To: motor design team
Subject: kick-off, 100 mm servo motor with holding brake

Machine builders order our drives through distributors, and then buy the motor elsewhere. We want our own AC servo motor, with holding brake and multiturn encoder, for belt axes, ball screws and vertical slides. Plan for 20,000 a year at a factory cost of 260 euros.

Ratings: 6 N m at stall, 4.6 N m at 3,000 rpm (1,450 W) and 18.4 N m peak, with a mechanical limit of 6,000 rpm. Our drive gives three phases at 230 V, 8.65 A lasting and 30 A peak. There is no fan, and the air may reach 40 °C. The drive trips on a 130 °C thermistor chain in the winding.

The shaft must carry 990 N radially at its middle at 1,000 rpm, or 690 N at 3,000 rpm, with a fifth of that axially. Bearing life must be 15,000 hours.

With its power off, the brake holds 5.5 N m. It runs on 24 V and takes 15 W at most. A braked shaft may rock by 1 degree.

Customers' machines fix these interfaces:
- flange 100 mm square, collar 95 j6 x 3.5 mm, four M8 screws on a 115 mm circle
- smooth shaft 19 k6 x 40 mm with an M6 centre thread
- M23 cables, one for power and one for signals
- an M4 earth point near the flange, on the connectors' side

Motors stand side by side at 105 mm pitch, so only the connectors may leave the flange's outline. Length behind the flange face is 180 mm at most. One fitter holds the motor up while bolting it on, so keep it under 7.5 kg. Protection is IP54.

Returns go to distributors' workshops. They must be able to change an encoder or a brake without unsoldering anything or pressing a bearing.

Processes and suppliers are open.

---

**What the bolt circle leaves for the stator**

The flange decides the motor's diameter. M8 heads on a 115 mm circle need a relief of 8 mm radius behind each hole, which leaves metal out to 49.5 mm from the axis. With a wall of about 4 mm there, the stator can be 90 mm across.

With a 58 mm bore and a 64 mm stack, stall torque asks for a shear of 6 / (2π × 0.029² × 0.064) = 18 kPa in the gap, and peak torque for 54 kPa. I expect surface magnets to give that without a fan, so I fix these sizes and spend the remaining length on brake and encoder.

**Twelve teeth, wound one at a time**

A distributed winding runs smoothly, but its crossing end turns would stand out about 20 mm at each end. Coils on single teeth need 10.2 mm. The difference would take the motor from 160 to about 180 mm and leave no slack. Single teeth can also be wound in the open, fast and tightly, which the cost aim needs. So ten poles face twelve separate teeth.

Each tooth is a pack of 128 stamped sheets of M400-50A, clinched together in the die. It carries 25 turns of 1.12 mm wire, with four coils in series per phase. A phase has 100 turns of about 0.17 m, so 0.30 ohm cold and 0.42 hot. At 8.65 A the copper gives off 3 × 8.65² × 0.42 = 94 W. I estimate 6.1 N m at that current and 18.8 N m at 30 A.

Moulded end caps and PET liners keep wire from iron. A ring-shaped board joins the 24 coil ends into a star.

**Holding magnets at 6,000 rpm**

Twenty NdFeB magnets, 3 mm thick, are bonded between nibs on the rotor's sheets. Glue alone is a poor guard, so a 0.25 mm glass band goes over them and leaves a 0.5 mm gap to the teeth. At 6,000 rpm a 10 g magnet pulls with about 104 N. Ten in a row put 165 N of tension in 8 mm² of band, or 21 MPa, which is little for glass tape that bears several hundred. A brass ring at each end gives the balancer metal to drill.

**Two aluminium housings**

Iron castings would grip the stator more evenly when hot. But the castings weigh about 1.25 kg in aluminium and would weigh 3.3 kg in iron, which takes a motor of about 5.5 kg to the limit of 7.5 kg. Aluminium it is.

Flange, front shield and stator tube are one casting, so bearing seat and stator seat are turned to one axis. The corner lobes are 12 mm thick, too heavy for sound pressure die-casting, so both housings are A356 poured in gravity dies. The thin encoder cover is pressure die-cast.

Aluminium grows away from steel by about 0.1 mm on 90 mm between 20 and 135 °C. The ring of teeth is therefore shrunk in 0.10 to 0.165 mm tight. A 2 mm pin in a tooth's groove keys it.

**A belt pull on a smooth shaft**

The bearings' centres are 110 mm apart, and the load sits 35 mm ahead of the front one. That one carries 990 × 145 / 110 = 1,305 N. A 6204, rated 13.5 kN, lasts about 18,000 hours at 1,000 rpm, and as long with 690 N at 3,000 rpm. The smaller 6004, at about 10 kN, would reach only 7,500 hours.

The 6204 sits between a lip and a circlip and fixes the shaft. A 6003 floats at the rear under a wave spring. Bending is worst in the grinding relief at the rear end of the front bearing's seat: 32.9 N m on 19.5 mm, or 45 MPa. Even a notch factor of 3 makes that only 135 MPa, and C45 bears about 250 in rotating bending. The shaft is turned, hardened by induction to 55 HRC where the seal's lip runs, then ground between centres.

The front bearing's shield leaves a gap that would let splashed water in, so a shaft seal of 20 x 30 x 5 mm sits ahead of it. At 6,000 rpm the shaft passes its lip at π × 0.02 × 100 = 6.3 m/s. Without oil a rubber lip would burn there, so this one is of filled PTFE, which can run dry. With about 10 N on the lip and a friction of 0.2, I estimate a drag of 10 × 0.2 × 0.01 = 0.02 N m, or 6 W at 3,000 rpm.

**A brake threaded over the rear bearing**

A permanent-magnet brake has no play, but it costs more, and the memo allows 1 degree. I choose springs, a friction disc and a splined hub. Spline play of 0.08 mm at 19.5 mm radius and notch play of 0.1 mm at 37.5 mm add up to 0.4 degrees.

Six springs, each compressed 5 mm, press with 62 N apiece. Two faces at 31.5 mm mean radius hold 2 × 373 × 0.0315 × 0.25 = 5.9 N m at a friction of only 0.25. The lining is specified at 0.35.

Behind the bearing, the brake would lengthen the motor by about 12 mm. Instead its magnet body is bored to 41 mm and slips over the rear bearing's hub, so both share the same length. Armature and counter plate are blanked steel, ground flat. Armature, disc and spacers set the 0.12 mm air gap. The disc is one phenolic pressing.

**An encoder that can be changed**

The encoder is bought: 37 mm across, 4,096 turns, with a cone that one M4 screw draws into the shaft's end. A rigid bracket would force its bearings whenever housing and shaft lengths disagree, by up to 0.5 mm. A torque arm of 0.3 mm spring steel gives way along the shaft, at an estimated 17 N per mm, yet holds the body against turning. Its arc slots set the encoder's angle.

The 1:10 cone holds itself in the shaft. Tightened with 2.5 N m, the M4 screw draws it in with about 3.1 kN. At a friction of 0.15, pressing it out takes (0.15 - 0.05) / (0.15 + 0.05) = half of that, or 1.6 kN. So the encoder is ordered with an M5 thread in its hollow shaft, which may raise its price. A screw in that thread presses with 3 kN at 3 N m, and the encoder's own bearings feel none of it.

**Leads that unplug**

Both receptacles stand side by side on a flat on top of the rear housing, so nothing leaves the flange's outline at the sides. Three 1.5 mm² leads run from the wiring board along a moulded duct, over a flat on the brake, to a keyed socket. Stator, brake and encoder each have a plug. The first two are reached through a window in the rear shield. The protective earth has its own screw in the rear housing.

**Putting it together and taking it apart**

The housing is heated to 180 °C and the finished stator drops in along its pin. Front bearing and circlip follow through the stator, then the rotor, guided between centres. The brake is built and tested in the rear housing on the bench. With 24 V on it, that assembly slides over bearing and hub and takes four M5 screws. The shaft seal is pressed in from the front, over a tapered sleeve. Stator plug, encoder and cover come last.

For a new encoder, only the cover comes off. Once the encoder's screws are out, an M4 x 20 set screw goes into the shaft's thread, and an M5 x 25 screw in the encoder's thread presses against it until the cone is free. For a new brake, the encoder and rear housing come off too, and the rear bearing slides out of its seat.

**Check against the memo**

- Stall, nominal and peak torque within the drive's current: to be tested. The estimates pass by only 2%, so the field must first be worked out with hot magnets; if it falls short, the stack must grow.
- 6,000 rpm: to be tested by overspeed; the band is at 21 MPa.
- Shaft loads: met, 135 of 250 MPa. Bearing life: about 18,000 hours in fatigue against 15,000 asked, but the grease's life when hot isn't shown and must be worked out. Axial load and wave spring come to (138 + 90) / 910 = 0.25 of the front bearing's radial load at 3,000 rpm, too little to count in a bearing with C3 clearance.
- Holding torque: to be tested. It needs a friction of 0.234 or more.
- Brake supply: met, 24 V and 12 W of 15.
- Rock of the braked shaft: met, 0.4 degrees of 1.
- Flange, shaft, connectors and earth point: met, 100 mm square with a 95 j6 x 3.5 mm collar and four 9 mm holes on 115 mm, 19 k6 x 40 mm with M6, two M23, and M4 on the flange's top.
- Length: met, 160 mm of 180. Outline: met, 100 mm at 105 mm pitch. Mass: met, about 5.5 kg of 7.5 by adding up the parts.
- 40 °C without a fan: to be tested. I expect the stator's plug near 120 °C just before the thermistors trip, and its rating must cover that.
- IP54: to be tested. O-rings close the housing joints, and a seal that can run dry closes the shaft. The torque and heat tests must be run with it too.
- Workshop repair: to be tested. Nothing is unsoldered and no bearing is pressed, though the brake's hub stays on the shaft. The encoder's cone should need 1.6 kN to come free, and the M5 screw gives 3 kN. Both repairs must be tried before release. For a brake the rotor must be held between centres, because its magnets pull it to the teeth, and after either repair the encoder's angle must be set with direct current.
- 260 euros: not costed; it needs quotes for 20,000 a year. Single-tooth winding, clinched packs, cast housings and the spring brake serve it.

Two points stay open. At the tightest shrink fit I estimate about 235 MPa behind the corner reliefs, where A356 yields at about 200 even when heat-treated, and would lose grip. Before release, the stator seat must be made 0.02 mm larger, and housings and stators paired by size, to keep the fit between 0.10 and 0.13 mm, or 185 MPa at most. And the coil is expected to release the brake only until wear has opened the gap to 0.25 mm, so this brake is for holding, not for regular stops. How many emergency stops that allows must be worked out.

design.py (build123d, millimetres) builds the pieces and their assembly, and ends with product, the parts list, where each made piece names the folder of its shop programs. Its other words: bodies: what moves as one, the first standing still; joins: how the copies of a body hold; joints: a tree, each at 0 in the pose drawn; after: joints that move first; stops: copies that meet at the end of a range; springs: their two ends; cables: drawn only; order: each copy with the way it comes from, and how far; show: about six seconds of the product at work; stands: false if it is held, hung or bolted down; mounted: what a wall, door or bench holds; in_place: wound, tied or threaded where it sits; carries: the load of its use; yearly: how many are made in a year; spec: the ratings, loads, sizes and flows of such a product; drives: what moves each axis; tolerances: datums, sizes and fits that matter, by piece. Part 1 of 2:

FILE: design.py
"""Three-phase servo motor, 100 mm flange: 12 teeth, 10 poles, holding brake, multiturn encoder.

The motor's own frame: Z runs from the flange face to the cover, Y is up, X points to the power connector's side.
"""
import math

from build123d import *


# Flange (IEC 60072: collar 95 j6, four holes on 115)
FLANGE, FLANGE_T, FLANGE_R = 100, 12, 9
COLLAR_D, COLLAR_H = 95, 3.5
BOLT_CIRCLE, BOLT_D = 115, 9
RECESS_D, RECESS_DEPTH, FRONT_WALL = 87, 5, 4.5
HUB_D, HUB_Z, SEAL_BORE = 52, 1.5, 30  # the hub's face stays clear of a pulley on the shaft's shoulder
EARTH_Z, EARTH_DEPTH, EARTH_SPOT, EARTH_SPOT_DEPTH = 8.5, 10, 10, 0.2  # takes an M4 ring terminal, DIN 46234

# Body: flat top, crowned sides and underside, a relief behind each bolt hole
SEAM, REAR_L, LENGTH = 88, 60, 160
REAR_END = SEAM + REAR_L
CROWN, CROWN_FLAT, RELIEF_R, EDGE_R = 1.5, 28, 8, 1.5
BODY_DRAFT, REAR_DRAFT, CORE_DRAFT, DRAFT = 0.55, 0.7, 1, 1.5  # degrees; the two housings taper to one size at the seam
STOCK, COVER_STOCK, CAST_R = 1.1, 0.5, 1.6  # machining stock on the housings and on the cover; inside corners
DECK, DECK_Z = FLANGE / 2, 116  # the milled pad that the connectors stand on
DOME, COVER_WALL, COVER_SEAT = 4.5, 2.5, 5
DOME_R = ((FLANGE / 2) ** 2 + DOME ** 2) / (2 * DOME)
M4_HOLE, M5_HOLE, M5_HEAD_HOLE, LEAD_IN = 4.5, 5.5, 9, 0.5

# Housing joints
SPIGOT_D, SPIGOT_L, SPIGOT_PLAY, SEAM_CORD = 93, 4, 0.15, 1  # the stator's shrink fit swells this spigot by 0.1
COVER_SPIGOT_D, COVER_SPIGOT_L, COVER_PLAY, COVER_ROOM_D, COVER_CORD = 86, 4, 0.1, 81, 1.5
GLAND = 1.35  # each O-ring lies in a chamfer of 1.35 cords (+-0.05 on its diameter) at the register's mouth: the screws squeeze it by a fifth, and it lets go when they are out
RING_LIFT = GLAND * (1 - math.sqrt(0.5))  # from the joint face to the squeezed ring's middle, in cords
TIE_PITCH, TIE_L, TIE_SINK, TIE_THREAD = (87, 54), 65, 5.5, 12  # M5
COVER_PITCH, COVER_THREAD, COVER_POCKET_R = (54.6, 79), 8.2, 4.8  # M4

# Bearings (bore, outside, width, inner ring), shielded and with C3 clearance, and what locates them
FRONT_BEARING, FRONT_BEARING_Z = (20, 47, 14, 28.6), 8
REAR_BEARING, REAR_BEARING_Z = (17, 35, 10, 22.8), 120  # it passes through the brake
BEARING_FIT = 0.012  # the middle of m5
FRONT_LIP_D, FRONT_LIP_RELIEF = 41, 0.5  # inside this the housing's lip stands back from the front bearing's shield
SEAL_Z, SEAL_L = 2, 5  # shaft seal 20 x 30 x 5
CIRCLIP_Z = FRONT_BEARING_Z + FRONT_BEARING[2]
CIRCLIP_T, CIRCLIP_GROOVE_D, CIRCLIP_GROOVE_W = 1.75, 49.5, 1.85  # DIN 472
FRONT_HUB_D, FRONT_HUB_END, RIBS, RIB_ANGLE, RIB_T, RIB_H = 55.5, 26, 4, 45, 6, 5
WAVE_D, WAVE_BORE, WAVE_T, WAVE_ROOM = 34.6, 29, 0.5, 2

# Stator
CORE_Z, STACK, SHEET = 27, 64, 0.5
CORE_END, CORE_MID, SHEETS = CORE_Z + STACK, CORE_Z + STACK / 2, round(STACK / SHEET)
TEETH, STATOR_D, STATOR_BORE = 12, 90, 58
STATOR_OVER, STATOR_SEAT_BAND = 0.1, (-0.035, 0)  # the ring of teeth, gauged at 90.1 to 90.13, in a seat of 90 M7 is 0.1 to 0.165 tight, and grips up to 135 C at least
TOOTH_W, YOKE_X, SHOE_X, SHOE_W, SHOE_SLOPE, SLOT_R = 7.5, 39.5, 30.7, 12.8, 22.5, 0.5
TONGUE_R, TONGUE_W, TONGUE_LEAD = 42.9, 3, 1.2  # its tip leads the joint by 1.2 degrees
RING_PEG_X, RING_PEG_HOLE, CAP_PEG_X, CAP_PEG_HOLE, PEG_PLAY, PEG_L = 41.8, 1.8, (31, 37.5), 1.4, 0.1, 3
LOCK_L, LOCK_W, LOCK_RISE, TOOTH_LOCKS = 2.5, 1.2, 8, [(34.2, 0, 90), (42, 5.5, 0), (42, -5.5, 180)]  # lanced tabs (x, y, angle) interlock the sheets
DOWEL, GROOVE_X, GROOVE_PLAY = (2, 5), 43.5, 0.1  # ISO 2338; a groove for it runs along each tooth's back
DOWEL_FIT = 0.02  # both pins are m6 and their holes H7, so they sit 0.012 to 0.028 tight
DOWEL_HOLE = DOWEL[0] - DOWEL_FIT
STATOR_PIN_TIP, STATOR_PIN_Z = GROOVE_X + 0.2, 82
LINER_T, LINER_LAP, FLAP_LAP, LINER_SHOE_LEG, FLAP_X, FLAP_GAP = 0.25, 2.5, 6, 3.9, 29.3, 0.1  # 2.7 of creepage or more from wire to iron
COIL_X, COIL_WINDOW, COIL_GAP, WIRE_D, TURNS = (31, 39.15), 8.1, 0.8, 1.12, 25
COIL_END_X, COIL_END_PITCH = 39.65, 7
CAP_FOOT, SADDLE_H, SADDLE_R, CAP_POCKET = LINER_LAP + 0.1, 3.6, 0.9, (4, 4.8, 2.2)
CAP_H, CAP_WALL, CAP_BACK_W, CAP_SLOT_W, CAP_SLOT_Z = 10.2, 1.35, 19.6, 1.6, 5.6
RING_D, RING_INSIDE, RING_T = 86.6, 81.2, 2.5
RING_ROOM_D, RING_ROOM_Z = 88, CORE_Z - RING_T - 1
BOARD_Z, BOARD_D, BOARD_BORE, BOARD_T = CORE_END + CAP_H, 86.6, 60, 1.6
COIL_END_HOLE, LEAD_HOLE, LEAD_R, LEAD_ANGLES = 1.4, 2.15, 40.3, {"U": 45, "V": 75, "W": 105}
PTC, PTC_X, PTC_TEETH = (3.6, 3.6, 1.2), 33.3, (3, 4, 6)  # a pill in each of V, W and U
PTC_HOLE, PTC_HOLE_R, PTC_HOLE_ANGLE = 2.2, 39.6, 135
SECTOR = 360 / TEETH

# The duct that carries the stator's leads over the brake, and the keyed connector at its end
DUCT_Z, DUCT_Y, DUCT_W, DUCT_L, DUCT_WALL, DUCT_DRAFT = BOARD_Z + BOARD_T, 35, 18, 23, 1.5, 0.5
GUARD_SPAN, GUARD_H, DUCT_FOOT, DUCT_PEG_R, DUCT_PEG_ANGLES, DUCT_PEG_HOLE = 94, 8.3, (3, 2.5), 41.5, (60, 120), 1.8
STATOR_SOCKET, SOCKET_TAIL, STATOR_PLUG, STATOR_GRIP = (DUCT_W, 5.6, 8), 5, (15.4, 3.6, 6), 7  # the plug passes the hole under the receptacle
STATOR_PLUG_Y, STATOR_PLUG_Z = DUCT_Y + STATOR_SOCKET[1] / 2, DUCT_Z + DUCT_L + STATOR_SOCKET[2]
STATOR_WAYS = {"U": 6, "V": 2, "W": -2, "PTC 1": -5.2, "PTC 2": -6.6}

# Shaft end (IEC 60072: 19 k6 x 40; centre hole DIN 332-D M6)
SHAFT_D, SHAFT_L, TIP_CHAMFER = 19, 40, (0.75, 1.5)
SHAFT_FIT = 0.008  # the middle of k6
CENTRE_D, CENTRE_BORE, CENTRE_BORE_L, CENTRE_THREAD, CENTRE_DEPTH = 9.6, 6.4, 5, 16, 21

# Rotor
POLES, MAGNET_ROWS, ROTOR_D, MAGNET_T, MAGNET_W, BAND_T = 10, 2, 50.5, 3, 13.8, 0.25
NIB_W, NIB_H, ROTOR_HOLE_D, ROTOR_HOLE_R = 1.6, 0.8, 4, 19.5
SEAT_D, SEAT_END, GLUE_PLAY, PRESS_FIT, HUB_FIT = 28, 100, 0.06, 0.04, 0.03
SHOULDER_D, SHOULDER_L, STOP_D = 26, 1, 32
BALANCE_D, BALANCE_T, BALANCE_LEAD = 45, 2.5, 0.4
KEYWAY_W, KEYWAY_DEPTH, KEYWAY_START, TAB_PLAY = 6, 2.5, CORE_Z + 0.7, 0.2
HUB_SEAT_D, KEY_L, KEY_SINK, KEY_RISE = 22, 14, 3.5, 2.8  # DIN 6885 key 6 x 6
RELIEF_W, RELIEF_DEPTH = 1.5, 0.25
TAIL_D, SHAFT_END = 16, 136.5
CONE_D, CONE_TAPER, CONE_DEPTH, CONE_THREAD, TAIL_CENTRE_D = 9.25, 1 / 10, 10, 8.5, 10.6  # ground to Ra 0.4, the cone gauges 9.25 within 0.1 of the tail's face and runs true to the journals within 0.02

# Spring-applied brake, 24 V, 12 W, 5.5 N m
# Its springs press with 373 N, which holds 5.9 N m at a friction of 0.25. At 120 C and 21.6 V the coil pulls 700 N across the air gap, and releases until wear has opened it to 0.25.
SHIELD_Z, SHIELD_T, REAR_HUB_D, REAR_HUB_Z, SHIELD_BORE, DISH_D, DISH_Z = 132.5, 4, 41, 119.5, 28, 35, 135
WINDOW, WINDOW_R = [(9, 36.4), (20, 29)], 5  # the centres of its corners on one side
BRAKE_D, BRAKE_L, BRAKE_FLAT, BRAKE_R, BRAKE_PLAY, POLE_BORE, POLE_L = 84, 16.5, 34.5, 37.5, 0.06, 36, 3
POCKET_D, POCKET_BORE, POCKET_DEPTH, COIL_SOCKET_HOLE = 67, 51, 12.5, 7
COIL_SOCKET_Y, COIL_SOCKET_D, COIL_SOCKET_RISE, BRAKE_PLUG = (POCKET_D + POCKET_BORE) / 4, 6.5, 2, (4.4, 2.6, 4)
AIR_GAP, ARMATURE_T, DISC_T, PLATE_T, PLATE_D, PLATE_BORE, EAR_R = 0.12, 3.8, 3.5, 2.8, 68, 48, 5.5
DISC_D, LINING_BORE, DISC_WEB, DISC_BOSS_D, DISC_BOSS_L = 68, 58, 3, 46.6, 2.5
SPLINE_MODULE, SPLINE_TEETH, SPLINE_ANGLE, BACKLASH, DISC_BORE, DISC_ROOT_D = 1.5, 26, 20, 0.08, 37, 42.6  # with the notches' play, the braked shaft rocks 0.4 degrees
BRAKE_HUB_D, BRAKE_HUB_L, SPLINE_L, SPLINE_LEAD, HUB_COLLAR_D = SPLINE_MODULE * (SPLINE_TEETH + 2), 15, 11.3, 1, 33
PLATE_HOLE, PLATE_SINK = 3.4, 6.8
SPRING_ANGLES, SPRING_D, SPRING_WIRE, SPRING_COILS, SPRING_L, SPRING_FREE, SPRING_HOLE = (0, 48, 132, 180, 228, 312), 5.5, 1, 9, 14, 19, 5.8
SPACERS, SPACER_ANGLE, SPACER_D, SPACER_BORE, SPACER_PLAY, SPACER_THREAD = 3, 30, 6, 3.1, 0.1, 7  # M3
MOUNT_R, MOUNT_ANGLES, MOUNT_THREAD, MOUNT_SPOT, MOUNT_Z = 37, (15, 165, 285), 9.8, 7.6, SHIELD_Z + SHIELD_T - 0.5  # M4; they fit one way only
BRAKE_PIN_ANGLE, BRAKE_PIN_DEPTH, BRAKE_PIN_RISE, BRAKE_PIN_HOLE = 255, 4, 2, 2.2
SPACER_L, NOTCH_R = AIR_GAP + ARMATURE_T + DISC_T, BRAKE_R - 0.4
BRAKE_Z = SHIELD_Z - BRAKE_L
ARMATURE_Z = BRAKE_Z - AIR_GAP - ARMATURE_T
DISC_Z = ARMATURE_Z - DISC_T
PLATE_Z = DISC_Z - PLATE_T

# Encoder and its torque arm
ENCODER_D, ENCODER_L, ENCODER_SHAFT_D, ENCODER_SCREW_Z, ENCODER_PITCH, ENCODER_PAD = 37, 18, 12, 150, 26, (6, 1)
JACK_D, JACK_L = 5, 13  # M5 in the encoder's hollow shaft, for a screw that presses its cone free; the M4 screw passes through
SOCKET, SOCKET_AT = (10, 4, 5), (-9, 21, 9)  # width, thickness, depth; the middle of its mouth
KEY_RIB, PLUG_SHOULDER, PLUG_GRIP = (2, 1.2), 0.5, 3  # the keyway in each small socket, and the plugs' backs
ARM_Z, ARM_T, ARM_BEND_R, ARM_RISE = 137.5, 0.3, 1.2, 5.5
ARM_FRAME, ARM_WINDOW, ARM_CORNER_R = (38, 31.4), (31, 20.6), 3
ARM_W, ARM_LEG_X, ARM_SPAN, ARM_PITCH, ARM_SWING = 20, 21.5, 68, 57, 20
ARM_HOLE, ARM_SLOT, ARM_TIP_R = 3.2, 3.4, 2
ENCODER_Z = ARM_Z + ARM_T
BOSS_D, ARM_THREAD, PE_AT, PE_Z, PE_THREAD, LUG_T, LUG_L, LUG_ANGLE, WASHER_T = 8, 6.5, (28.5, 18), 143.3, 7.7, 0.8, 9, 110, 0.5
BOSSES = [(ARM_PITCH / 2, 0, ARM_Z + ARM_RISE), (-ARM_PITCH / 2, 0, ARM_Z + ARM_RISE), (*PE_AT, PE_Z)]  # their spot-faced tops

# M23 x 1 flange receptacles
PLUG_Z, PLUG_PITCH, PLUG_BORE, PLUG_HOLE_D, PLUG_HOLE_FLOOR = 130.5, 32, 16, 18, 30
BASE, BASE_R, BASE_PITCH, BASE_HOLE, BASE_THREAD = 26, 1.5, 19.8, 2.7, 6
THREAD_D, BARREL_D, BARREL_BORE, PLUG_CORD = 23, 22.2, 20.2, 1.5
POWER_H, POWER_BASE_T, POWER_NECK_H, POWER_THREAD, POWER_INSERT = 39.5, 4.8, 23.5, (26, 35), (12, 26)
SIGNAL_H, SIGNAL_BASE_T, SIGNAL_RING_Z, SIGNAL_THREAD, SIGNAL_INSERT = 23.5, 2.8, 9, (16, 22), (2.8, 13)
RING_GROOVE, FLUTE_R, BEAD_H = 1.8, 3.7, 1
RIM_NOTCH, BASE_PANEL, BASE_DIMPLE, BASE_DIMPLE_PITCH, BASE_RELIEF = (4, 0.5), (12, 1.6), 3.6, 16, 0.25
GASKET_BORE, GASKET_D, GASKET_T, GASKET_SEAT_D, GASKET_SEAT = 18.5, 22.5, 1.5, 23.5, 1.2  # sunk, so that the bases seat on metal
POWER_RING_Z = POWER_NECK_H + RING_GROOVE / 2
POWER_PINS = {"U": (4.5, 1.5), "V": (0, -0.5), "W": (-4.5, 1.5), "PE": (0, 5)}
PILOT_PINS = {"brake +": (4.9, -3), "brake -": (1.9, -5.4), "PTC 1": (-1.9, -5.4), "PTC 2": (-4.9, -3)}
PIN_L, PIN_TAIL = 22, 2


def polar(radius, degrees):
    return radius * math.cos(math.radians(degrees)), radius * math.sin(math.radians(degrees))


def tan(degrees):
    return math.tan(math.radians(degrees))


def figure(corners, plane=Plane.XY):
    """A face through corners (u, v), or (u, v, radius) where they are rounded."""
    with BuildSketch(plane) as sketch:
        Polygon(*[c[:2] for c in corners], align=None)
        for u, v, radius in (c for c in corners if len(c) == 3):
            fillet(sketch.vertices().sort_by_distance((u, v, 0))[0], radius)
    return sketch.sketch


def half_section(*corners):
    """The half section (radius, z) of a round feature."""
    return figure(corners, Plane.XZ)


def sleeve(bore, outside, start, end, lead=0):
    """The half section of a ring; lead chamfers both mouths of its bore."""
    inside = [(bore / 2 + lead, end), (bore / 2, end - lead), (bore / 2, start + lead), (bore / 2 + lead, start)] if lead else [(bore / 2, end), (bore / 2, start)]
    return half_section((outside / 2, start), (outside / 2, end), *inside)


def tapped(d, pitch, thread, run_out=None):
    """A blind tapped hole from z = 0 downward, with its drill's run-out and point."""
    core, depth = (d - pitch) / 2, thread + (run_out or 1.6 * pitch)
    with BuildPart() as hole:
        revolve(half_section((0, 0), (d / 2, 0), (d / 2, -thread), (core, -thread), (core, -depth), (0, -depth - core * tan(20))), Axis.Z)
    return hole.part


def body_outline(z, inset=0):
    """The section that both housings and the cover share, smaller by inset all round."""
    half, flat, relief = FLANGE / 2 - inset, CROWN_FLAT / 2, RELIEF_R + inset
    bolt = polar(BOLT_CIRCLE / 2, 45)[0]
    lobe = bolt - relief
    with BuildSketch(Plane.XY.offset(z)) as sketch:
        with BuildLine():
            Polyline((0, half), (lobe, half), (lobe, bolt))
            RadiusArc((lobe, bolt), (bolt, lobe), -relief)
            Line((bolt, lobe), (half - CROWN, lobe))
            TangentArc((half, flat), (half - CROWN, lobe), tangent=(0, 1))
            Line((half, flat), (half, -flat))
            TangentArc((half, -flat), (half - CROWN, -lobe), tangent=(0, -1))
            Line((half - CROWN, -lobe), (bolt, -lobe))
            RadiusArc((bolt, -lobe), (lobe, -bolt), -relief)
            Line((lobe, -bolt), (lobe, CROWN - half))
            TangentArc((flat, -half), (lobe, CROWN - half), tangent=(1, 0))
            Polyline((flat, -half), (0, -half), (0, half))
        make_face()
        mirror(about=Plane.YZ)
        fillet([v for v in sketch.vertices() if abs(min(abs(v.X), abs(v.Y)) - lobe) < 0.01 and max(abs(v.X), abs(v.Y)) > bolt + 1], EDGE_R)
    return sketch.sketch


def body_sections(start, end, draft):
    """The outline at its full size, and where the draft has made it smallest."""
    return [body_outline(start), body_outline(end, abs(end - start) * tan(draft))]


# ---------------------------------------------------------------- castings
# The housings' corner lobes are 12 thick, so they are poured in gravity dies; the thin cover is pressure die-cast.

def stator_housing_casting():
    """Flange, front shield and stator tube in one casting, parted at the flange's back."""
    collar, recess, hub, floor = COLLAR_D / 2 + STOCK, RECESS_D / 2, HUB_D / 2, RECESS_DEPTH + FRONT_WALL
    lip, seat, seat_floor, inner_hub = SEAL_BORE / 2 - STOCK, FRONT_BEARING[1] / 2 - STOCK, FRONT_BEARING_Z + STOCK, FRONT_HUB_D / 2
    spigot, mouth, tube, hub_end = SPIGOT_D / 2 + STOCK, SEAM + SPIGOT_L + STOCK, STATOR_D / 2 - STOCK, FRONT_HUB_END + STOCK
    tube_floor = tube - (mouth - floor) * tan(CORE_DRAFT)
    with BuildPart() as casting:
        with BuildSketch(Plane.XY.offset(FLANGE_T)):
            RectangleRounded(FLANGE, FLANGE, FLANGE_R)
        extrude(amount=-FLANGE_T - STOCK, taper=1)
        loft(body_sections(FLANGE_T, SEAM + STOCK, BODY_DRAFT), ruled=True)
        revolve(half_section((0, -COLLAR_H), (collar - 0.1, -COLLAR_H), (collar + 0.1, -STOCK), (0, -STOCK)), Axis.Z)
        revolve(half_section((0, SEAM), (spigot + 0.2, SEAM), (spigot, mouth), (0, mouth)), Axis.Z)
        # dished recess round the hub, and the bore for a shaft seal
        revolve(half_section((0, -COLLAR_H), (recess, -COLLAR_H), (recess - 0.6, RECESS_DEPTH, 3), (hub + 0.3, RECESS_DEPTH, 2), (hub, HUB_Z, 1), (lip, HUB_Z),
                             (lip - 0.4, seat_floor), (0, seat_floor)), Axis.Z, mode=Mode.SUBTRACT)
        # the stator's room and the bearing hub inside it
        revolve(half_section((0, mouth), (tube, mouth), (tube_floor, floor, 2), (inner_hub + 0.6, floor, 2), (inner_hub, hub_end), (seat, hub_end),
                             (seat - 0.6, seat_floor, CAST_R), (0, seat_floor)), Axis.Z, mode=Mode.SUBTRACT)
        rib = [(RIB_T / 2 + 2, floor - 1), (RIB_T / 2 + 2, floor), (RIB_T / 2, floor, CAST_R), (RIB_T / 2 - 0.4, floor + RIB_H, CAST_R)]
        with PolarLocations(inner_hub - 1.5, RIBS, RIB_ANGLE):  # ribs
            add(extrude(figure([*rib, *[(-y, *rest) for y, *rest in rib[::-1]]], Plane.YZ), tube - inner_hub + 2.5, dir=(1, 0, 0), mode=Mode.PRIVATE))
        with BuildSketch(Plane.XY.offset(floor - 1)):  # boss under the earth point
            with Locations((0, FLANGE / 2 - EARTH_DEPTH + 1)):
                RectangleRounded(BOSS_D, EARTH_DEPTH + 3, 3)
        extrude(amount=5, taper=3)
    return casting.part


def stator_housing_front_cut():
    """Flange face, collar and seal bore (radius, z)."""
    collar, lip = COLLAR_D / 2, SEAL_BORE / 2
    return ([(collar - 0.3, -COLLAR_H), (collar, 0.3 - COLLAR_H), (collar, 0), (FLANGE * 0.7, 0)],
            [(lip + 0.4, HUB_Z), (lip, HUB_Z + 0.4), (lip, FRONT_BEARING_Z + 2)])


def stator_housing_rear_cut():
    """Spigot with joint face, stator seat and bearing seat (radius, z)."""
    spigot, tube, seat, mouth = (SPIGOT_D - SPIGOT_PLAY) / 2, STATOR_D / 2, FRONT_BEARING[1] / 2, SEAM + SPIGOT_L
    return ([(spigot - 0.4, mouth), (spigot, mouth - 0.8), (spigot, SEAM), (FLANGE * 0.6, SEAM)],
            [(tube + 0.3, mouth), (tube, mouth - 0.8), (tube, CORE_Z), (tube - 3, CORE_Z)],
            [(seat + LEAD_IN, FRONT_HUB_END), (seat, FRONT_HUB_END - LEAD_IN), (seat, FRONT_BEARING_Z), (FRONT_LIP_D / 2, FRONT_BEARING_Z),
             (FRONT_LIP_D / 2, FRONT_BEARING_Z - FRONT_LIP_RELIEF), (SEAL_BORE / 2 - 2, FRONT_BEARING_Z - FRONT_LIP_RELIEF)])


def make_stator_housing():
    face, seal = stator_housing_front_cut()
    joint, tube, seat = stator_housing_rear_cut()
    with BuildPart() as housing:
        add(stator_housing_casting())
        revolve(half_section(*face, (face[-1][0], -COLLAR_H)), Axis.Z, mode=Mode.SUBTRACT)
        revolve(half_section((0, HUB_Z), *seal, (0, seal[-1][1])), Axis.Z, mode=Mode.SUBTRACT)
        revolve(half_section(*joint[::-1], *tube, (tube[-1][0], FRONT_HUB_END), *seat, (0, seat[-1][1]), (0, REAR_END), (joint[-1][0], REAR_END)), Axis.Z, mode=Mode.SUBTRACT)
        revolve(sleeve(STATOR_D - 1, STATOR_D + 2 * RELIEF_DEPTH, CORE_Z, CORE_Z + CIRCLIP_GROOVE_W), Axis.Z, mode=Mode.SUBTRACT)  # relief at the shoulder
        revolve(sleeve(STATOR_BORE + 2, RING_ROOM_D, RING_ROOM_Z, CORE_Z), Axis.Z, mode=Mode.SUBTRACT)  # room for the stator's ring
        revolve(sleeve(SEAL_BORE, CIRCLIP_GROOVE_D, CIRCLIP_Z, CIRCLIP_Z + CIRCLIP_GROOVE_W), Axis.Z, mode=Mode.SUBTRACT)
        with Locations(Plane((0, -FLANGE / 2, STATOR_PIN_Z), z_dir=(0, -1, 0))):  # for the pin that guides and keys the stator
            Hole(DOWEL_HOLE / 2, FLANGE / 2 - STATOR_PIN_TIP)
        with PolarLocations(BOLT_CIRCLE / 2, 4, 45):
            Hole(BOLT_D / 2)
        with Locations((0, 0, SEAM)), GridLocations(*TIE_PITCH, 2, 2):
            add(tapped(5, 0.8, TIE_THREAD), mode=Mode.SUBTRACT)
        with Locations(Plane((0, FLANGE / 2, EARTH_Z), z_dir=(0, 1, 0))):
            Cylinder(EARTH_SPOT / 2, 2 * EARTH_SPOT_DEPTH, mode=Mode.SUBTRACT)
            add(tapped(4, 0.7, EARTH_DEPTH), mode=Mode.SUBTRACT)
    return housing.part


def rear_housing_casting():
    """Brake room, rear shield and encoder room; its origin is on the seam, and it is parted at the back."""
    shield, back, end = SHIELD_Z - SEAM, SHIELD_Z + SHIELD_T - SEAM, REAR_L + STOCK
    room, hub, hub_end = STATOR_D / 2 + 0.3, REAR_HUB_D / 2 + STOCK, REAR_HUB_Z - SEAM - STOCK
    seat, seat_end, lip, dish = REAR_BEARING[1] / 2 - STOCK, REAR_BEARING_Z + REAR_BEARING[2] + WAVE_ROOM - SEAM - STOCK, SHIELD_BORE / 2, DISH_Z - SEAM
    rear_room, pad, ceiling, deck = COVER_SPIGOT_D / 2 - STOCK, BRAKE_D / 2 - 3, DECK - 8.5, DECK + STOCK
    with BuildPart() as casting:
        loft(body_sections(end, -STOCK, REAR_DRAFT), ruled=True)
        # the deck, with its stock
        extrude(figure([(DECK - 2, DECK_Z - SEAM - 2), (deck, DECK_Z - SEAM + 1), (deck + 0.4, end), (DECK - 2, end)], Plane.YZ), (PLUG_PITCH + BASE) / 2, both=True)
        # brake room, with the bearing hub and the brake's pad
        revolve(half_section((0, -STOCK), (room, -STOCK), (room - 0.8, shield + 0.5, 2), (pad + 1.6, shield + 0.5), (pad, shield - STOCK), (hub + 0.5, shield - STOCK, CAST_R),
                             (hub, hub_end), (seat, hub_end), (seat - 0.5, seat_end, CAST_R), (lip, seat_end), (lip - 0.2, dish), (0, dish)), Axis.Z, mode=Mode.SUBTRACT)
        # encoder room, dished for the heads of the torque arm's screws
        revolve(half_section((0, end), (rear_room, end), (rear_room - 0.5, back, CAST_R), (DISH_D / 2 + 1.5, back), (DISH_D / 2, dish, CAST_R), (0, dish)), Axis.Z, mode=Mode.SUBTRACT)
        # a thicker ceiling takes the connectors' screws
        extrude(figure([(ceiling + 0.4, DECK_Z - SEAM), (ceiling, shield + 1), (ceiling - 0.8, back - 1), (ceiling - 0.4, REAR_L - 5),
                        (DECK - 3, REAR_L - 5), (DECK - 3, DECK_Z - SEAM)], Plane.YZ), PLUG_PITCH / 2 + 3, both=True)
        for x, y, top in BOSSES:
            foot, height = BOSS_D / 2 + 0.3, top + STOCK - SEAM - back
            with Locations((x, y, back)):
                add(revolve(half_section((0, -1), (foot + 2, -1), (foot + 2, 0), (foot, 0, CAST_R), (BOSS_D / 2, height), (0, height)), Axis.Z, mode=Mode.PRIVATE))
    return casting.part


def gland(d, cord, face, depth, way):
    """The half section of a register of diameter d in a face; the chamfer at its mouth is the O-ring's gland and the spigot's lead-in."""
    return half_section((0, face), (d / 2 + cord * GLAND, face), (d / 2, face + way * cord * GLAND), (d / 2, face + way * depth), (0, face + way * depth))


def window_corners():
    return [*WINDOW, *[(-x, y) for x, y in WINDOW[::-1]]]


def make_rear_housing():
    shield, hub, hub_end, seat = SHIELD_Z - SEAM, (REAR_HUB_D - BRAKE_PLAY) / 2, REAR_HUB_Z - SEAM, REAR_BEARING[1] / 2
    seat_end, pad = REAR_BEARING_Z + REAR_BEARING[2] + WAVE_ROOM - SEAM, BRAKE_D / 2 - LEAD_IN
    with BuildPart() as housing:
        add(rear_housing_casting())
        split(bisect_by=Plane.XY)
        split(bisect_by=Plane.XY.offset(REAR_L), keep=Keep.BOTTOM)
        split(bisect_by=Plane.ZX.offset(DECK), keep=Keep.BOTTOM)
        revolve(gland(SPIGOT_D, SEAM_CORD, 0, SPIGOT_L + LEAD_IN, 1), Axis.Z, mode=Mode.SUBTRACT)
        revolve(gland(COVER_SPIGOT_D, COVER_CORD, REAR_L, COVER_SPIGOT_L + LEAD_IN, -1), Axis.Z, mode=Mode.SUBTRACT)
        revolve(half_section((0, hub_end - 2), (pad, hub_end - 2), (pad, shield), (hub, shield), (hub, hub_end + LEAD_IN), (hub - LEAD_IN, hub_end),
                             (seat + LEAD_IN, hub_end), (seat, hub_end + LEAD_IN), (seat, seat_end), (0, seat_end)), Axis.Z, mode=Mode.SUBTRACT)
        with Locations((0, 0, REAR_L)):
            with GridLocations(*TIE_PITCH, 2, 2):
                CounterBoreHole(M5_HOLE / 2, M5_HEAD_HOLE / 2, TIE_SINK)
            with GridLocations(*COVER_PITCH, 2, 2):
                add(tapped(4, 0.7, COVER_THREAD), mode=Mode.SUBTRACT)
        with Locations(*[(*polar(MOUNT_R, a), MOUNT_Z + 2 - SEAM) for a in MOUNT_ANGLES]):
            CounterBoreHole(M4_HOLE / 2, MOUNT_SPOT / 2, 2, SHIELD_T + 2)
        with Locations((*polar(MOUNT_R, BRAKE_PIN_ANGLE), shield + SHIELD_T)):
            Hole(BRAKE_PIN_HOLE / 2, SHIELD_T + 1)
        with BuildSketch(Plane.XY.offset(shield - STOCK)):  # the plugs of stator and brake are reached through this window
            Polygon(*window_corners()[::-1], align=None)
            offset(amount=WINDOW_R)
        extrude(amount=REAR_L, mode=Mode.SUBTRACT)
        with Locations(*[(x, y, top - SEAM) for x, y, top in BOSSES]):
            Cylinder(M5_HEAD_HOLE / 2, 2 * STOCK, align=(Align.CENTER, Align.CENTER, Align.MIN), mode=Mode.SUBTRACT)
        with Locations((0, 0, ARM_Z + ARM_RISE - SEAM)), GridLocations(ARM_PITCH, 0, 2, 1):
            add(tapped(3, 0.5, ARM_THREAD), mode=Mode.SUBTRACT)
        with Locations((*PE_AT, PE_Z - SEAM)):
            add(tapped(4, 0.7, PE_THREAD), mode=Mode.SUBTRACT)
        with Locations(Plane((0, DECK, PLUG_Z - SEAM), x_dir=(1, 0, 0), z_dir=(0, 1, 0))), GridLocations(PLUG_PITCH, 0, 2, 1):
            CounterBoreHole(PLUG_HOLE_D / 2, GASKET_SEAT_D / 2, GASKET_SEAT, DECK - PLUG_HOLE_FLOOR)
            with GridLocations(BASE_PITCH, BASE_PITCH, 2, 2):
                add(tapped(2.5, 0.45, BASE_THREAD), mode=Mode.SUBTRACT)
    return housing.part


def cover_casting():
    """A shallow dome with a pocket for each screw; its origin is on the joint face."""
    spigot, room, low, apex = COVER_SPIGOT_D / 2 + COVER_STOCK, COVER_ROOM_D / 2, -COVER_SPIGOT_L - COVER_STOCK, LENGTH - REAR_END
    with BuildPart() as casting:
        loft(body_sections(-COVER_STOCK, apex + COVER_STOCK, DRAFT), ruled=True)
        with Locations((0, 0, apex - DOME_R)):
            Sphere(DOME_R, rotation=(90, 0, 0), mode=Mode.INTERSECT)
        revolve(half_section((0, low), (spigot - 0.1, low), (spigot, -COVER_STOCK), (0, -COVER_STOCK)), Axis.Z)
        with BuildSketch(Plane.XZ) as hollow:
            add(figure([(0, low), (room, low), (room - 0.8, apex), (0, apex)]))
            with Locations((0, apex - DOME_R)):
                Circle(DOME_R - COVER_WALL, mode=Mode.INTERSECT)
            fillet(hollow.vertices().sort_by_distance((room, apex, 0))[0], 1.5)
        revolve(axis=Axis.Z, mode=Mode.SUBTRACT)
        with BuildSketch(Plane.XY.offset(apex)):
            with GridLocations(COVER_PITCH[0] + 2 * COVER_POCKET_R, COVER_PITCH[1] + 2 * COVER_POCKET_R, 2, 2):
                RectangleRounded(4 * COVER_POCKET_R + 0.6, 4 * COVER_POCKET_R + 0.6, COVER_POCKET_R)
        extrude(amount=COVER_SEAT - apex, taper=3, mode=Mode.SUBTRACT)
    return casting.part


def cover_cut():
    """Spigot and joint face (radius, z)."""
    spigot = (COVER_SPIGOT_D - COVER_PLAY) / 2
    return [(spigot - 0.4, -COVER_SPIGOT_L), (spigot, 0.6 - COVER_SPIGOT_L), (spigot, 0), (FLANGE * 0.6, 0)]


def make_encoder_cover():
    with BuildPart() as cover:
        add(cover_casting())
        revolve(half_section((0, -COVER_SPIGOT_L), *cover_cut(), (cover_cut()[-1][0], -2 * COVER_SPIGOT_L), (0, -2 * COVER_SPIGOT_L)), Axis.Z, mode=Mode.SUBTRACT)
        with GridLocations(*COVER_PITCH, 2, 2):
            Hole(M4_HOLE / 2)
    return cover.part


# ---------------------------------------------------------------- stator

def interlock(sheet, places, last):
    """Tabs on a sheet's back wedge in the hollows of the next; the last sheet of a pack is pierced there, so that the packs part."""
    tab = extrude(figure([(-LOCK_L / 2, 0), (LOCK_L / 2, 0), (LOCK_L / 2, LOCK_L * tan(LOCK_RISE))], Plane.YZ), LOCK_W / 2, both=True)
    with BuildPart() as locked:
        add(sheet)
        with Locations(*[Location((x, y, 0), (0, 0, angle)) for x, y, angle in places]):
            if last:
                Box(LOCK_W, LOCK_L, 2 * SHEET, mode=Mode.SUBTRACT)
            else:
                add(tab, mode=Mode.SUBTRACT)
                with Locations((0, 0, SHEET)):
                    add(tab)
    return locked.part


def tooth_blank():
    """One twelfth of the stator, along X, with a tongue on one side of its yoke and a groove on the other."""
    half, beyond = SECTOR / 2, STATOR_D / 2 + 3
    tip = SHOE_X - (SHOE_W - TOOTH_W) / 2 * tan(SHOE_SLOPE)

    def side(way):
        return [(STATOR_BORE / 2 - 3, way * SHOE_W / 2), (tip, way * SHOE_W / 2), (SHOE_X, way * TOOTH_W / 2, SLOT_R), (YOKE_X, way * TOOTH_W / 2, SLOT_R),
                (YOKE_X, way * YOKE_X * tan(half)), polar(TONGUE_R - TONGUE_W / 2, way * half), polar(TONGUE_R, way * half + TONGUE_LEAD),
                polar(TONGUE_R + TONGUE_W / 2, way * half), polar(beyond, way * half)]

    with BuildPart() as lamination:
        with BuildSketch():
            add(figure(side(-1) + side(1)[::-1]))
            Circle((STATOR_D + STATOR_OVER) / 2, mode=Mode.INTERSECT)
            Circle(STATOR_BORE / 2, mode=Mode.SUBTRACT)
            with Locations((GROOVE_X, 0)):  # the winder grips this groove, and it slides on the housing's pin
                RectangleRounded(DOWEL[1], DOWEL[0] + GROOVE_PLAY, 0.3, align=(Align.MIN, Align.CENTER), mode=Mode.SUBTRACT)
            with Locations((RING_PEG_X, 0)):
                Circle(RING_PEG_HOLE / 2, mode=Mode.SUBTRACT)
            with Locations(*[(x, 0) for x in CAP_PEG_X]):
                Circle(CAP_PEG_HOLE / 2, mode=Mode.SUBTRACT)
        extrude(amount=SHEET)
    return lamination.part


def make_tooth_lamination():
    return interlock(tooth_blank(), TOOTH_LOCKS, last=False)


def make_tooth_end_lamination():
    return interlock(tooth_blank(), TOOTH_LOCKS, last=True)


def liner_line(inset=0):
    """The liner's outer face, or the line that lies inset inside it: shoe, flank, yoke, and back along the middle of the slot."""
    flank, middle = TOOTH_W / 2 + inset, (FLAP_GAP / 2 + inset) / math.cos(math.radians(SECTOR / 2))
    leg, across, down = polar(LINER_SHOE_LEG, 90 + SHOE_SLOPE), polar(inset, SHOE_SLOPE), polar(FLAP_GAP / 2 + inset, SECTOR / 2 - 90)
    return [(SHOE_X + leg[0] + across[0], TOOTH_W / 2 + leg[1] + across[1]), (SHOE_X + inset * tan(45 - SHOE_SLOPE / 2), flank, SLOT_R - inset),
            (YOKE_X - inset, flank, SLOT_R - inset), (YOKE_X - inset, (YOKE_X - inset) * tan(SECTOR / 2) - middle, SLOT_R - inset),
            (FLAP_X + down[0], FLAP_X * tan(SECTOR / 2) + down[1])]


def make_slot_liner():
    """Wraps one side of a coil and laps both end caps; its longer flap, folded shut after winding, parts the phases. Its origin is at the stack's middle."""
    with BuildPart() as liner:
        extrude(figure(liner_line() + liner_line(LINER_T)[::-1]), STACK / 2 + LINER_LAP, both=True)
        with BuildSketch():
            add(figure(liner_line() + liner_line(LINER_T)[::-1]))
            with Locations(Rotation(0, 0, SECTOR / 2)), Locations((0, -FLAP_GAP / 2)):
                Rectangle(COIL_X[1], 2 * LINER_T, align=(Align.MIN, Align.CENTER), mode=Mode.INTERSECT)
        extrude(amount=STACK / 2 + FLAP_LAP, both=True)
    return liner.part


def make_end_cap():
    """A foot that carries the tooth's outline on inside the liners, and on it the coil's saddle and cheeks; the coil's ends lie in the two slots."""
    half, inner, outer = COIL_WINDOW / 2, COIL_X[0] - CAP_WALL, COIL_X[1] + CAP_WALL
    foot = [(inner, TOOTH_W / 2), (YOKE_X, TOOTH_W / 2, SLOT_R), (YOKE_X, CAP_BACK_W / 2), (outer, CAP_BACK_W / 2)]
    with BuildPart() as cap:
        extrude(figure([*[(x, -y, *r) for x, y, *r in foot], *foot[::-1]]), CAP_FOOT)
        with BuildSketch(Plane.XY.offset(CAP_FOOT)):
            with Locations((inner + CAP_WALL / 2, 0)):
                Rectangle(CAP_WALL, SHOE_W)
            with Locations((outer - CAP_WALL / 2, 0)):
                Rectangle(CAP_WALL, CAP_BACK_W)
        extrude(amount=CAP_H - CAP_FOOT, taper=0.6)
        extrude(figure([(-half, CAP_FOOT), (half, CAP_FOOT), (half, SADDLE_H, SADDLE_R), (-half, SADDLE_H, SADDLE_R)], Plane.YZ.offset(COIL_X[0] - 0.5)), COIL_X[1] - COIL_X[0] + 1)
        with BuildSketch(Plane.XY.offset(CAP_H)):
            with Locations((COIL_END_X, 0)), GridLocations(0, COIL_END_PITCH, 1, 2):
                Rectangle(3 * CAP_WALL, CAP_SLOT_W)
        extrude(amount=CAP_SLOT_Z - CAP_H, taper=1.5, mode=Mode.SUBTRACT)
        with BuildSketch():
            with Locations((sum(CAP_PEG_X) / 2, 0)):
                Rectangle(*CAP_POCKET[:2])
        extrude(amount=CAP_POCKET[2], taper=2, mode=Mode.SUBTRACT)
        with Locations(*[(x, 0) for x in CAP_PEG_X]):
            add(peg(CAP_PEG_HOLE - PEG_PLAY))
    return cap.part


def peg(d):
    """A moulded peg under z = 0, with a lead-in."""
    with BuildPart() as pin:
        revolve(half_section((0, 0), (d / 2, 0), (d / 2, 0.5 - PEG_L), (d / 2 - 0.3, -PEG_L), (0, -PEG_L)), Axis.Z)
    return pin.part


def coil_build(x):
    """How thick the winding lies on the tooth at x: it fills its half of the slot."""
    return x * tan(SECTOR / 2) - COIL_GAP / 2 - COIL_WINDOW / 2


def coil_top(x):
    return CORE_END + SADDLE_H + coil_build(x)


def make_coil():
    """All turns as one body, with both ends led up to the wiring board"""
    length = STACK + 2 * SADDLE_H
    with BuildPart() as coil:
        for x in COIL_X:
            with BuildSketch(Plane.YZ.offset(x)):
                RectangleRounded(COIL_WINDOW + 2 * coil_build(x), length + 2 * coil_build(x), SADDLE_R + coil_build(x))
        loft(ruled=True)
        with BuildSketch(Plane.YZ):
            RectangleRounded(COIL_WINDOW, length, SADDLE_R)
        extrude(amount=STATOR_D / 2, mode=Mode.SUBTRACT)
        with BuildSketch(Plane.XY.offset(STACK / 2 + CAP_SLOT_Z)):
            with Locations((COIL_END_X, 0)), GridLocations(0, COIL_END_PITCH, 1, 2):
                Circle(WIRE_D / 2)
        extrude(amount=CAP_H - CAP_SLOT_Z + BOARD_T + 0.6)
    return coil.part


def make_retaining_ring():
    """Its twelve pegs tie the teeth together until they are in the housing."""
    with BuildPart() as ring:
        with BuildSketch():
            Circle(RING_D / 2)
            RegularPolygon(RING_INSIDE / 2, TEETH, major_radius=False, rotation=SECTOR / 2, mode=Mode.SUBTRACT)
        extrude(amount=RING_T)
        with PolarLocations(RING_PEG_X, TEETH):
            add(peg(RING_PEG_HOLE - PEG_PLAY))
    return ring.part


def make_wiring_board():
    with BuildPart() as board:
        with BuildSketch():
            Circle(BOARD_D / 2)
            Circle(BOARD_BORE / 2, mode=Mode.SUBTRACT)
            with PolarLocations(COIL_END_X, TEETH), GridLocations(0, COIL_END_PITCH, 1, 2):
                Circle(COIL_END_HOLE / 2, mode=Mode.SUBTRACT)
            with Locations(*[polar(LEAD_R, angle) for angle in LEAD_ANGLES.values()]):
                Circle(LEAD_HOLE / 2, mode=Mode.SUBTRACT)
            with Locations(polar(PTC_HOLE_R, PTC_HOLE_ANGLE)):
                Circle(PTC_HOLE / 2, mode=Mode.SUBTRACT)
            with Locations(*[polar(DUCT_PEG_R, angle) for angle in DUCT_PEG_ANGLES]):
                Circle(DUCT_PEG_HOLE / 2, mode=Mode.SUBTRACT)
        extrude(amount=BOARD_T)
    return board.part


def make_thermistor():
    with BuildPart() as pill:
        with BuildSketch():
            RectangleRounded(PTC[0], PTC[1], 1)
        extrude(amount=PTC[2])
    return pill.part


def make_lead_duct():
    """A guard keeps the leads off the friction disc, and a ribbed tongue carries them and their socket over the brake. Its origin is on the board."""
    with BuildPart() as duct:
        with BuildSketch():
            Circle(DUCT_Y + DUCT_WALL)
            Circle(DUCT_Y, mode=Mode.SUBTRACT)
            Polygon((0, 0), polar(BOARD_D, 90 - GUARD_SPAN / 2), polar(BOARD_D, 90 + GUARD_SPAN / 2), align=None, mode=Mode.INTERSECT)
        extrude(amount=GUARD_H, taper=DUCT_DRAFT)
        with BuildSketch():
            with Locations((0, DUCT_Y + DUCT_WALL / 2)):
                Rectangle(DUCT_W, DUCT_WALL)
        extrude(amount=DUCT_L, taper=DUCT_DRAFT)
        with BuildSketch():
            with Locations((0, STATOR_PLUG_Y + DUCT_WALL / 4)):
                Rectangle(DUCT_WALL, STATOR_SOCKET[1] - DUCT_WALL / 2)
        extrude(amount=DUCT_L - SOCKET_TAIL, taper=DUCT_DRAFT)
        for angle in DUCT_PEG_ANGLES:
            with BuildSketch():
                with Locations(Rotation(0, 0, angle)):
                    SlotCenterPoint(((DUCT_Y + DUCT_FOOT[0] / 2 + 0.2 + DUCT_PEG_R) / 2, 0), (DUCT_PEG_R, 0), DUCT_FOOT[0])
            extrude(amount=DUCT_FOOT[1], taper=DUCT_DRAFT)
            with Locations(polar(DUCT_PEG_R, angle)):
                add(peg(DUCT_PEG_HOLE - PEG_PLAY))
    return duct.part


def make_stator_socket():
    """Its origin is in its mouth; its tail lies on the duct's tongue."""
    width, height, length = STATOR_SOCKET
    with BuildPart() as socket:
        Box(width, height, length, align=(Align.CENTER, Align.CENTER, Align.MAX))
        with Locations((0, height / 2, -length)):
            Box(width, height - DUCT_WALL + (DUCT_L - SOCKET_TAIL) * tan(DUCT_DRAFT), SOCKET_TAIL, align=(Align.CENTER, Align.MAX, Align.MAX))
        add(plug_room(STATOR_PLUG), rotation=(180, 0, 0), mode=Mode.SUBTRACT)
    return socket.part


def make_stator_plug():
    return small_plug(STATOR_PLUG, STATOR_GRIP)


# ---------------------------------------------------------------- rotor

def shaft_outline():
    """The shaft's outside (radius, z), from its tip to its tail; a relief lies before each bearing's shoulder."""
    tip, front, rear = (SHAFT_D + SHAFT_FIT) / 2, (FRONT_BEARING[0] + BEARING_FIT) / 2, (REAR_BEARING[0] + BEARING_FIT) / 2
    seat, hub, stop, rear_end = SEAT_D / 2, HUB_SEAT_D / 2, CORE_Z - BALANCE_T, REAR_BEARING_Z + REAR_BEARING[2] + 1
    return [(tip - TIP_CHAMFER[0], -SHAFT_L), (tip, TIP_CHAMFER[1] - SHAFT_L), (tip, 0), (front, 0.5), (front, CIRCLIP_Z),
            (SHOULDER_D / 2, CIRCLIP_Z), (SHOULDER_D / 2, CIRCLIP_Z + SHOULDER_L), (STOP_D / 2, CIRCLIP_Z + SHOULDER_L), (STOP_D / 2, stop),
            (seat, stop), (seat, SEAT_END - 1), (seat - 0.5, SEAT_END), (hub, SEAT_END), (hub, REAR_BEARING_Z - 1), (hub - 0.4, REAR_BEARING_Z),
            (rear, REAR_BEARING_Z), (rear, rear_end), (TAIL_D / 2, rear_end + 1), (TAIL_D / 2, SHAFT_END - 0.5), (TAIL_D / 2 - 0.5, SHAFT_END)]


def make_shaft():
    cone_floor = CONE_D / 2 - CONE_DEPTH * CONE_TAPER / 2
    with BuildPart() as shaft:
        revolve(half_section((0, -SHAFT_L), *shaft_outline(), (0, SHAFT_END)), Axis.Z)
        for d, start in ((FRONT_BEARING[0], CIRCLIP_Z - RELIEF_W), (REAR_BEARING[0], REAR_BEARING_Z)):
            revolve(sleeve(d - 2 * RELIEF_DEPTH, d + 1, start, start + RELIEF_W), Axis.Z, mode=Mode.SUBTRACT)
        with Locations(Plane.XY.offset(-SHAFT_L).reverse()):
            CounterSinkHole(CENTRE_BORE / 2, CENTRE_D / 2, CENTRE_BORE_L, 60)
            add(tapped(6, 1, CENTRE_THREAD, CENTRE_DEPTH - CENTRE_THREAD), mode=Mode.SUBTRACT)
        # the encoder's cone, a 60 degree centre at its mouth, and its thread
        revolve(half_section((0, SHAFT_END), (CONE_D / 2, SHAFT_END), (cone_floor, SHAFT_END - CONE_DEPTH), (0, SHAFT_END - CONE_DEPTH)), Axis.Z, mode=Mode.SUBTRACT)
        revolve(half_section((0, SHAFT_END), (TAIL_CENTRE_D / 2, SHAFT_END), (0, SHAFT_END - TAIL_CENTRE_D / 2 / tan(30))), Axis.Z, mode=Mode.SUBTRACT)
        with Locations((0, 0, SHAFT_END - CONE_DEPTH)):
            add(tapped(4, 0.7, CONE_THREAD), mode=Mode.SUBTRACT)
        # keyways for the laminations' tabs and for the brake hub
        with BuildSketch(Plane.ZX.offset(SEAT_D / 2 - KEYWAY_DEPTH)):
            SlotCenterPoint(((KEYWAY_START + SEAT_END) / 2, 0), (SEAT_END, 0), KEYWAY_W)
        extrude(amount=2 * KEYWAY_DEPTH, mode=Mode.SUBTRACT)
        with BuildSketch(Plane.ZX.offset(HUB_SEAT_D / 2 - KEY_SINK)):
            with Locations((SEAT_END + BRAKE_HUB_L / 2, 0)):
                SlotOverall(KEY_L, KEYWAY_W)
        extrude(amount=2 * KEY_SINK, mode=Mode.SUBTRACT)
    return shaft.part


def rotor_blank():
    """Nibs space the magnets, and a tab drives the shaft"""
    with BuildPart() as lamination:
        with BuildSketch():
            Circle(ROTOR_D / 2)
            with PolarLocations(ROTOR_D / 2, POLES, 180 / POLES):
                Rectangle(2 * NIB_H, NIB_W)
            Circle((SEAT_D + GLUE_PLAY) / 2, mode=Mode.SUBTRACT)
            with Locations((0, SEAT_D / 2 + TAB_PLAY)):
                Rectangle(KEYWAY_W - TAB_PLAY, 2 * KEYWAY_DEPTH)
            with PolarLocations(ROTOR_HOLE_R, POLES // 2, -90):
                Circle(ROTOR_HOLE_D / 2, mode=Mode.SUBTRACT)
        extrude(amount=SHEET)
    return lamination.part


def rotor_locks():
    return [(*polar(ROTOR_HOLE_R, a), a - 90) for a in ring_of(POLES // 2, 90)]


def make_rotor_lamination():
    return interlock(rotor_blank(), rotor_locks(), last=False)


def make_rotor_end_lamination():
    return interlock(rotor_blank(), rotor_locks(), last=True)


def make_magnet():
    with BuildPart() as magnet:
        with BuildSketch():
            Circle(ROTOR_D / 2 + MAGNET_T)
            Circle(ROTOR_D / 2, mode=Mode.SUBTRACT)
            Rectangle(ROTOR_D, MAGNET_W, align=(Align.MIN, Align.CENTER), mode=Mode.INTERSECT)
        extrude(amount=STACK / MAGNET_ROWS / 2 - 0.1, both=True)
    return magnet.part


def make_ring(bore, outside, length, lead=0):
    with BuildPart() as ring:
        revolve(sleeve(bore, outside, 0, length, lead), Axis.Z)
    return ring.part


def make_magnet_band():
    return make_ring(ROTOR_D + 2 * MAGNET_T, ROTOR_D + 2 * (MAGNET_T + BAND_T), STACK)


def make_balance_ring():
    return make_ring(SEAT_D - PRESS_FIT, BALANCE_D, BALANCE_T, BALANCE_LEAD)


def make_key():
    with BuildPart() as key:
        with BuildSketch(Plane.ZX):
            SlotOverall(KEY_L, KEYWAY_W)
        extrude(amount=KEYWAY_W)
    return key.part


# ---------------------------------------------------------------- bearings

def balls(bore, outside):
    """The radius of a bearing's ball row, and of a ball."""
    return (bore + outside) / 4, 0.147 * (outside - bore)


def make_inner_ring(bore, outside, width, ring):
    row, ball = balls(bore, outside)
    with BuildPart() as inner:
        revolve(sleeve(bore, ring, 0, width, 0.8), Axis.Z)
        with Locations((0, 0, width / 2)):
            Torus(row, ball + 0.03, mode=Mode.SUBTRACT)
    return inner.part

def make_outer_ring(bore, outside, width, ring):
    """The outer ring, with both shields and the row of balls in one body"""
    (row, ball), lip, rim = balls(bore, outside), ring / 2 + 0.3, 0.43 * outside
    face = [(rim - 1, 1.5), (lip, 1.5), (lip, 0.6), (lip + 0.8, 0.3), (rim - 1, 0.3), (rim - 0.6, 0.8), (rim, 0.8), (rim, 0), (outside / 2 - 0.6, 0), (outside / 2, 0.6)]
    with BuildPart() as outer:
        revolve(half_section(*face, *[(r, width - z) for r, z in face[::-1]]), Axis.Z)
        with Locations((0, 0, width / 2)):
            Torus(row, ball)
    return outer.part


def make_circlip():
    outside = CIRCLIP_GROOVE_D / 2
    with BuildPart() as clip:
        with BuildSketch():
            Circle(outside)
            with Locations((0, 1)):
                Circle(outside - 3.4, mode=Mode.SUBTRACT)
            with PolarLocations(outside - 3.4, 2, 70, 80):
                Circle(3)
                Circle(1.25, mode=Mode.SUBTRACT)
            with Locations((0, outside)):
                Rectangle(11, 10, mode=Mode.SUBTRACT)
        extrude(amount=CIRCLIP_T)
    return clip.part


def make_shaft_seal():
    """A steel case with a PTFE lip that points outward; the lip is drawn just clear of the turning shaft."""
    case, lip = (SEAL_BORE + PRESS_FIT) / 2, FRONT_BEARING[0] / 2 + 0.05
    with BuildPart() as seal:
        revolve(half_section((case, 0), (case, SEAL_L - 0.6), (case - 0.4, SEAL_L), (lip + 1.5, SEAL_L), (lip, SEAL_L - 1.5), (lip, 1), (lip + 0.8, 1),
                             (lip + 0.8, SEAL_L - 1.8), (lip + 1.6, SEAL_L - 1), (case - 1, SEAL_L - 1), (case - 1, 0)), Axis.Z)
    return seal.part


def make_wave_spring():
    """One turn with three waves and a gap, drawn a tenth higher at each side than its room; it is 3.6 high when free."""
    swing, steps = (WAVE_ROOM - WAVE_T) / 2 + 0.1, 36
    with BuildPart() as spring:
        for k in range(1, steps):
            angle = 360 * k / steps
            middle = (*polar((WAVE_D + WAVE_BORE) / 4, angle), WAVE_ROOM / 2 + swing * math.sin(math.radians(3 * angle)))
            with BuildSketch(Plane(middle, x_dir=(*polar(1, angle), 0), z_dir=(*polar(1, angle + 90), 0))):
                Rectangle((WAVE_D - WAVE_BORE) / 2, WAVE_T)
        loft()
    return spring.part


# ---------------------------------------------------------------- brake

def make_brake_body():
    """The electromagnet's pot, with a lip that widens the inner pole; its origin is on the pole face. The lead duct passes over its flat."""
    rim, bore, lip = BRAKE_D / 2, REAR_HUB_D / 2, POLE_BORE / 2
    with BuildPart() as body:
        revolve(half_section((lip + LEAD_IN, 0), (rim, 0), (rim, BRAKE_L), (bore + LEAD_IN, BRAKE_L), (bore, BRAKE_L - LEAD_IN), (bore, POLE_L), (lip, POLE_L), (lip, LEAD_IN)), Axis.Z)
        revolve(sleeve(POCKET_BORE, POCKET_D, 0, POCKET_DEPTH), Axis.Z, mode=Mode.SUBTRACT)
        split(bisect_by=Plane.ZX.offset(BRAKE_FLAT), keep=Keep.BOTTOM)
        with Locations(*[Plane((*polar(BRAKE_R, a), 0), z_dir=(0, 0, -1)) for a in SPRING_ANGLES]):
            Hole(SPRING_HOLE / 2, SPRING_L - AIR_GAP)
        with PolarLocations(BRAKE_R, SPACERS, SPACER_ANGLE):
            add(tapped(3, 0.5, SPACER_THREAD), rotation=(180, 0, 0), mode=Mode.SUBTRACT)
        with Locations((0, 0, BRAKE_L)):
            with Locations(*[polar(MOUNT_R, a) for a in MOUNT_ANGLES]):
                add(tapped(4, 0.7, MOUNT_THREAD), mode=Mode.SUBTRACT)
            with Locations(polar(MOUNT_R, BRAKE_PIN_ANGLE)):
                Hole(DOWEL_HOLE / 2, BRAKE_PIN_DEPTH)
            with Locations((0, COIL_SOCKET_Y)):
                Hole(COIL_SOCKET_HOLE / 2)
    return body.part


def small_plug(size, grip=PLUG_GRIP):
    """A keyed plug along Z: size is its nose, and its grip lies under z = 0."""
    with BuildPart() as plug:
        Box(size[0] + PRESS_FIT, size[1] + PRESS_FIT, size[2], align=(Align.CENTER, Align.CENTER, Align.MIN))
        Box(size[0] + 2 * PLUG_SHOULDER, size[1] + 2 * PLUG_SHOULDER, grip, align=(Align.CENTER, Align.CENTER, Align.MAX))
        with Locations((0, size[1] / 2)):
            Box(KEY_RIB[0] - 0.2, KEY_RIB[1] - 0.2, size[2], align=(Align.CENTER, Align.CENTER, Align.MIN))
    return plug.part


def plug_room(size):
    """The room for such a plug's nose and key, to both sides of z = 0."""
    with BuildPart() as room:
        Box(size[0], size[1], 2 * size[2])
        with Locations((0, size[1] / 2)):
            Box(*KEY_RIB, 2 * size[2])
    return room.part


def make_brake_coil():
    """The winding, with a keyed socket moulded on its back; its origin is on the pocket's floor."""
    top = BRAKE_L - POCKET_DEPTH + COIL_SOCKET_RISE
    with BuildPart() as coil:
        revolve(sleeve(POCKET_BORE + 0.4, POCKET_D - 0.4, 0.5 - POCKET_DEPTH, 0), Axis.Z)
        with Locations((0, COIL_SOCKET_Y)):
            Cylinder(COIL_SOCKET_D / 2, top, align=(Align.CENTER, Align.CENTER, Align.MIN))
        with Locations((0, COIL_SOCKET_Y, top)):
            add(plug_room(BRAKE_PLUG), rotation=(180, 0, 0), mode=Mode.SUBTRACT)
    return coil.part


def make_brake_plug():
    return small_plug(BRAKE_PLUG)


def make_brake_armature(stock=0):
    """Three radial notches slide on the spacers and take the torque. stock: in each notch, before it is broached."""
    with BuildPart() as armature:
        with BuildSketch() as plate:
            Circle(BRAKE_D / 2)
            with Locations((0, BRAKE_FLAT)):
                Rectangle(BRAKE_D, BRAKE_D, align=(Align.CENTER, Align.MIN), mode=Mode.SUBTRACT)
            with PolarLocations(NOTCH_R + SPACER_D, SPACERS, SPACER_ANGLE):
                SlotCenterToCenter(2 * SPACER_D, SPACER_D + SPACER_PLAY - 2 * stock, mode=Mode.SUBTRACT)
            fillet([v for v in plate.vertices() if abs(math.hypot(v.X, v.Y) - BRAKE_D / 2) < 0.01 and abs(v.Y) > 1], 1 + stock)
            Circle(POLE_BORE / 2, mode=Mode.SUBTRACT)
        extrude(amount=ARMATURE_T)
    return armature.part


def make_counter_plate():
    with BuildPart() as plate:
        with BuildSketch() as blank:
            Circle(PLATE_D / 2)
            with PolarLocations(BRAKE_R - EAR_R, SPACERS, SPACER_ANGLE):
                SlotCenterToCenter(2 * EAR_R, 2 * EAR_R)
            fillet([v for v in blank.vertices() if abs(math.hypot(v.X, v.Y) - PLATE_D / 2) < 0.01 and abs(v.Y) > 1], 2)
            Circle(PLATE_BORE / 2, mode=Mode.SUBTRACT)
        extrude(amount=PLATE_T)
        with Locations(Plane.XY.rotated((0, 180, 0))), PolarLocations(BRAKE_R, SPACERS, SPACER_ANGLE):
            CounterSinkHole(PLATE_HOLE / 2, PLATE_SINK / 2, counter_sink_angle=90)
    return plate.part


def spline(root, tip, thinner=0):
    """The face of an involute spline between two diameters, with a tooth on X; thinner is taken off each tooth at the pitch circle."""
    pitch = SPLINE_MODULE * SPLINE_TEETH
    base = pitch * math.cos(math.radians(SPLINE_ANGLE))

    def involute(d):
        pressure = math.acos(min(base / d, 1))
        return math.degrees(math.tan(pressure) - pressure)

    def flank(d, way, middle):
        return polar(d / 2, middle + way * (90 / SPLINE_TEETH - math.degrees(thinner / pitch) + involute(pitch) - involute(d)))

    with BuildSketch() as face:
        with BuildLine():
            for middle in ring_of(SPLINE_TEETH):
                for way in (-1, 1):
                    ThreePointArc(*[flank(d, way, middle) for d in (root, pitch, tip)])
                RadiusArc(flank(tip, -1, middle), flank(tip, 1, middle), -tip / 2)
                RadiusArc(flank(root, 1, middle), flank(root, -1, middle + 360 / SPLINE_TEETH), -root / 2)
        make_face()
    return face.sketch
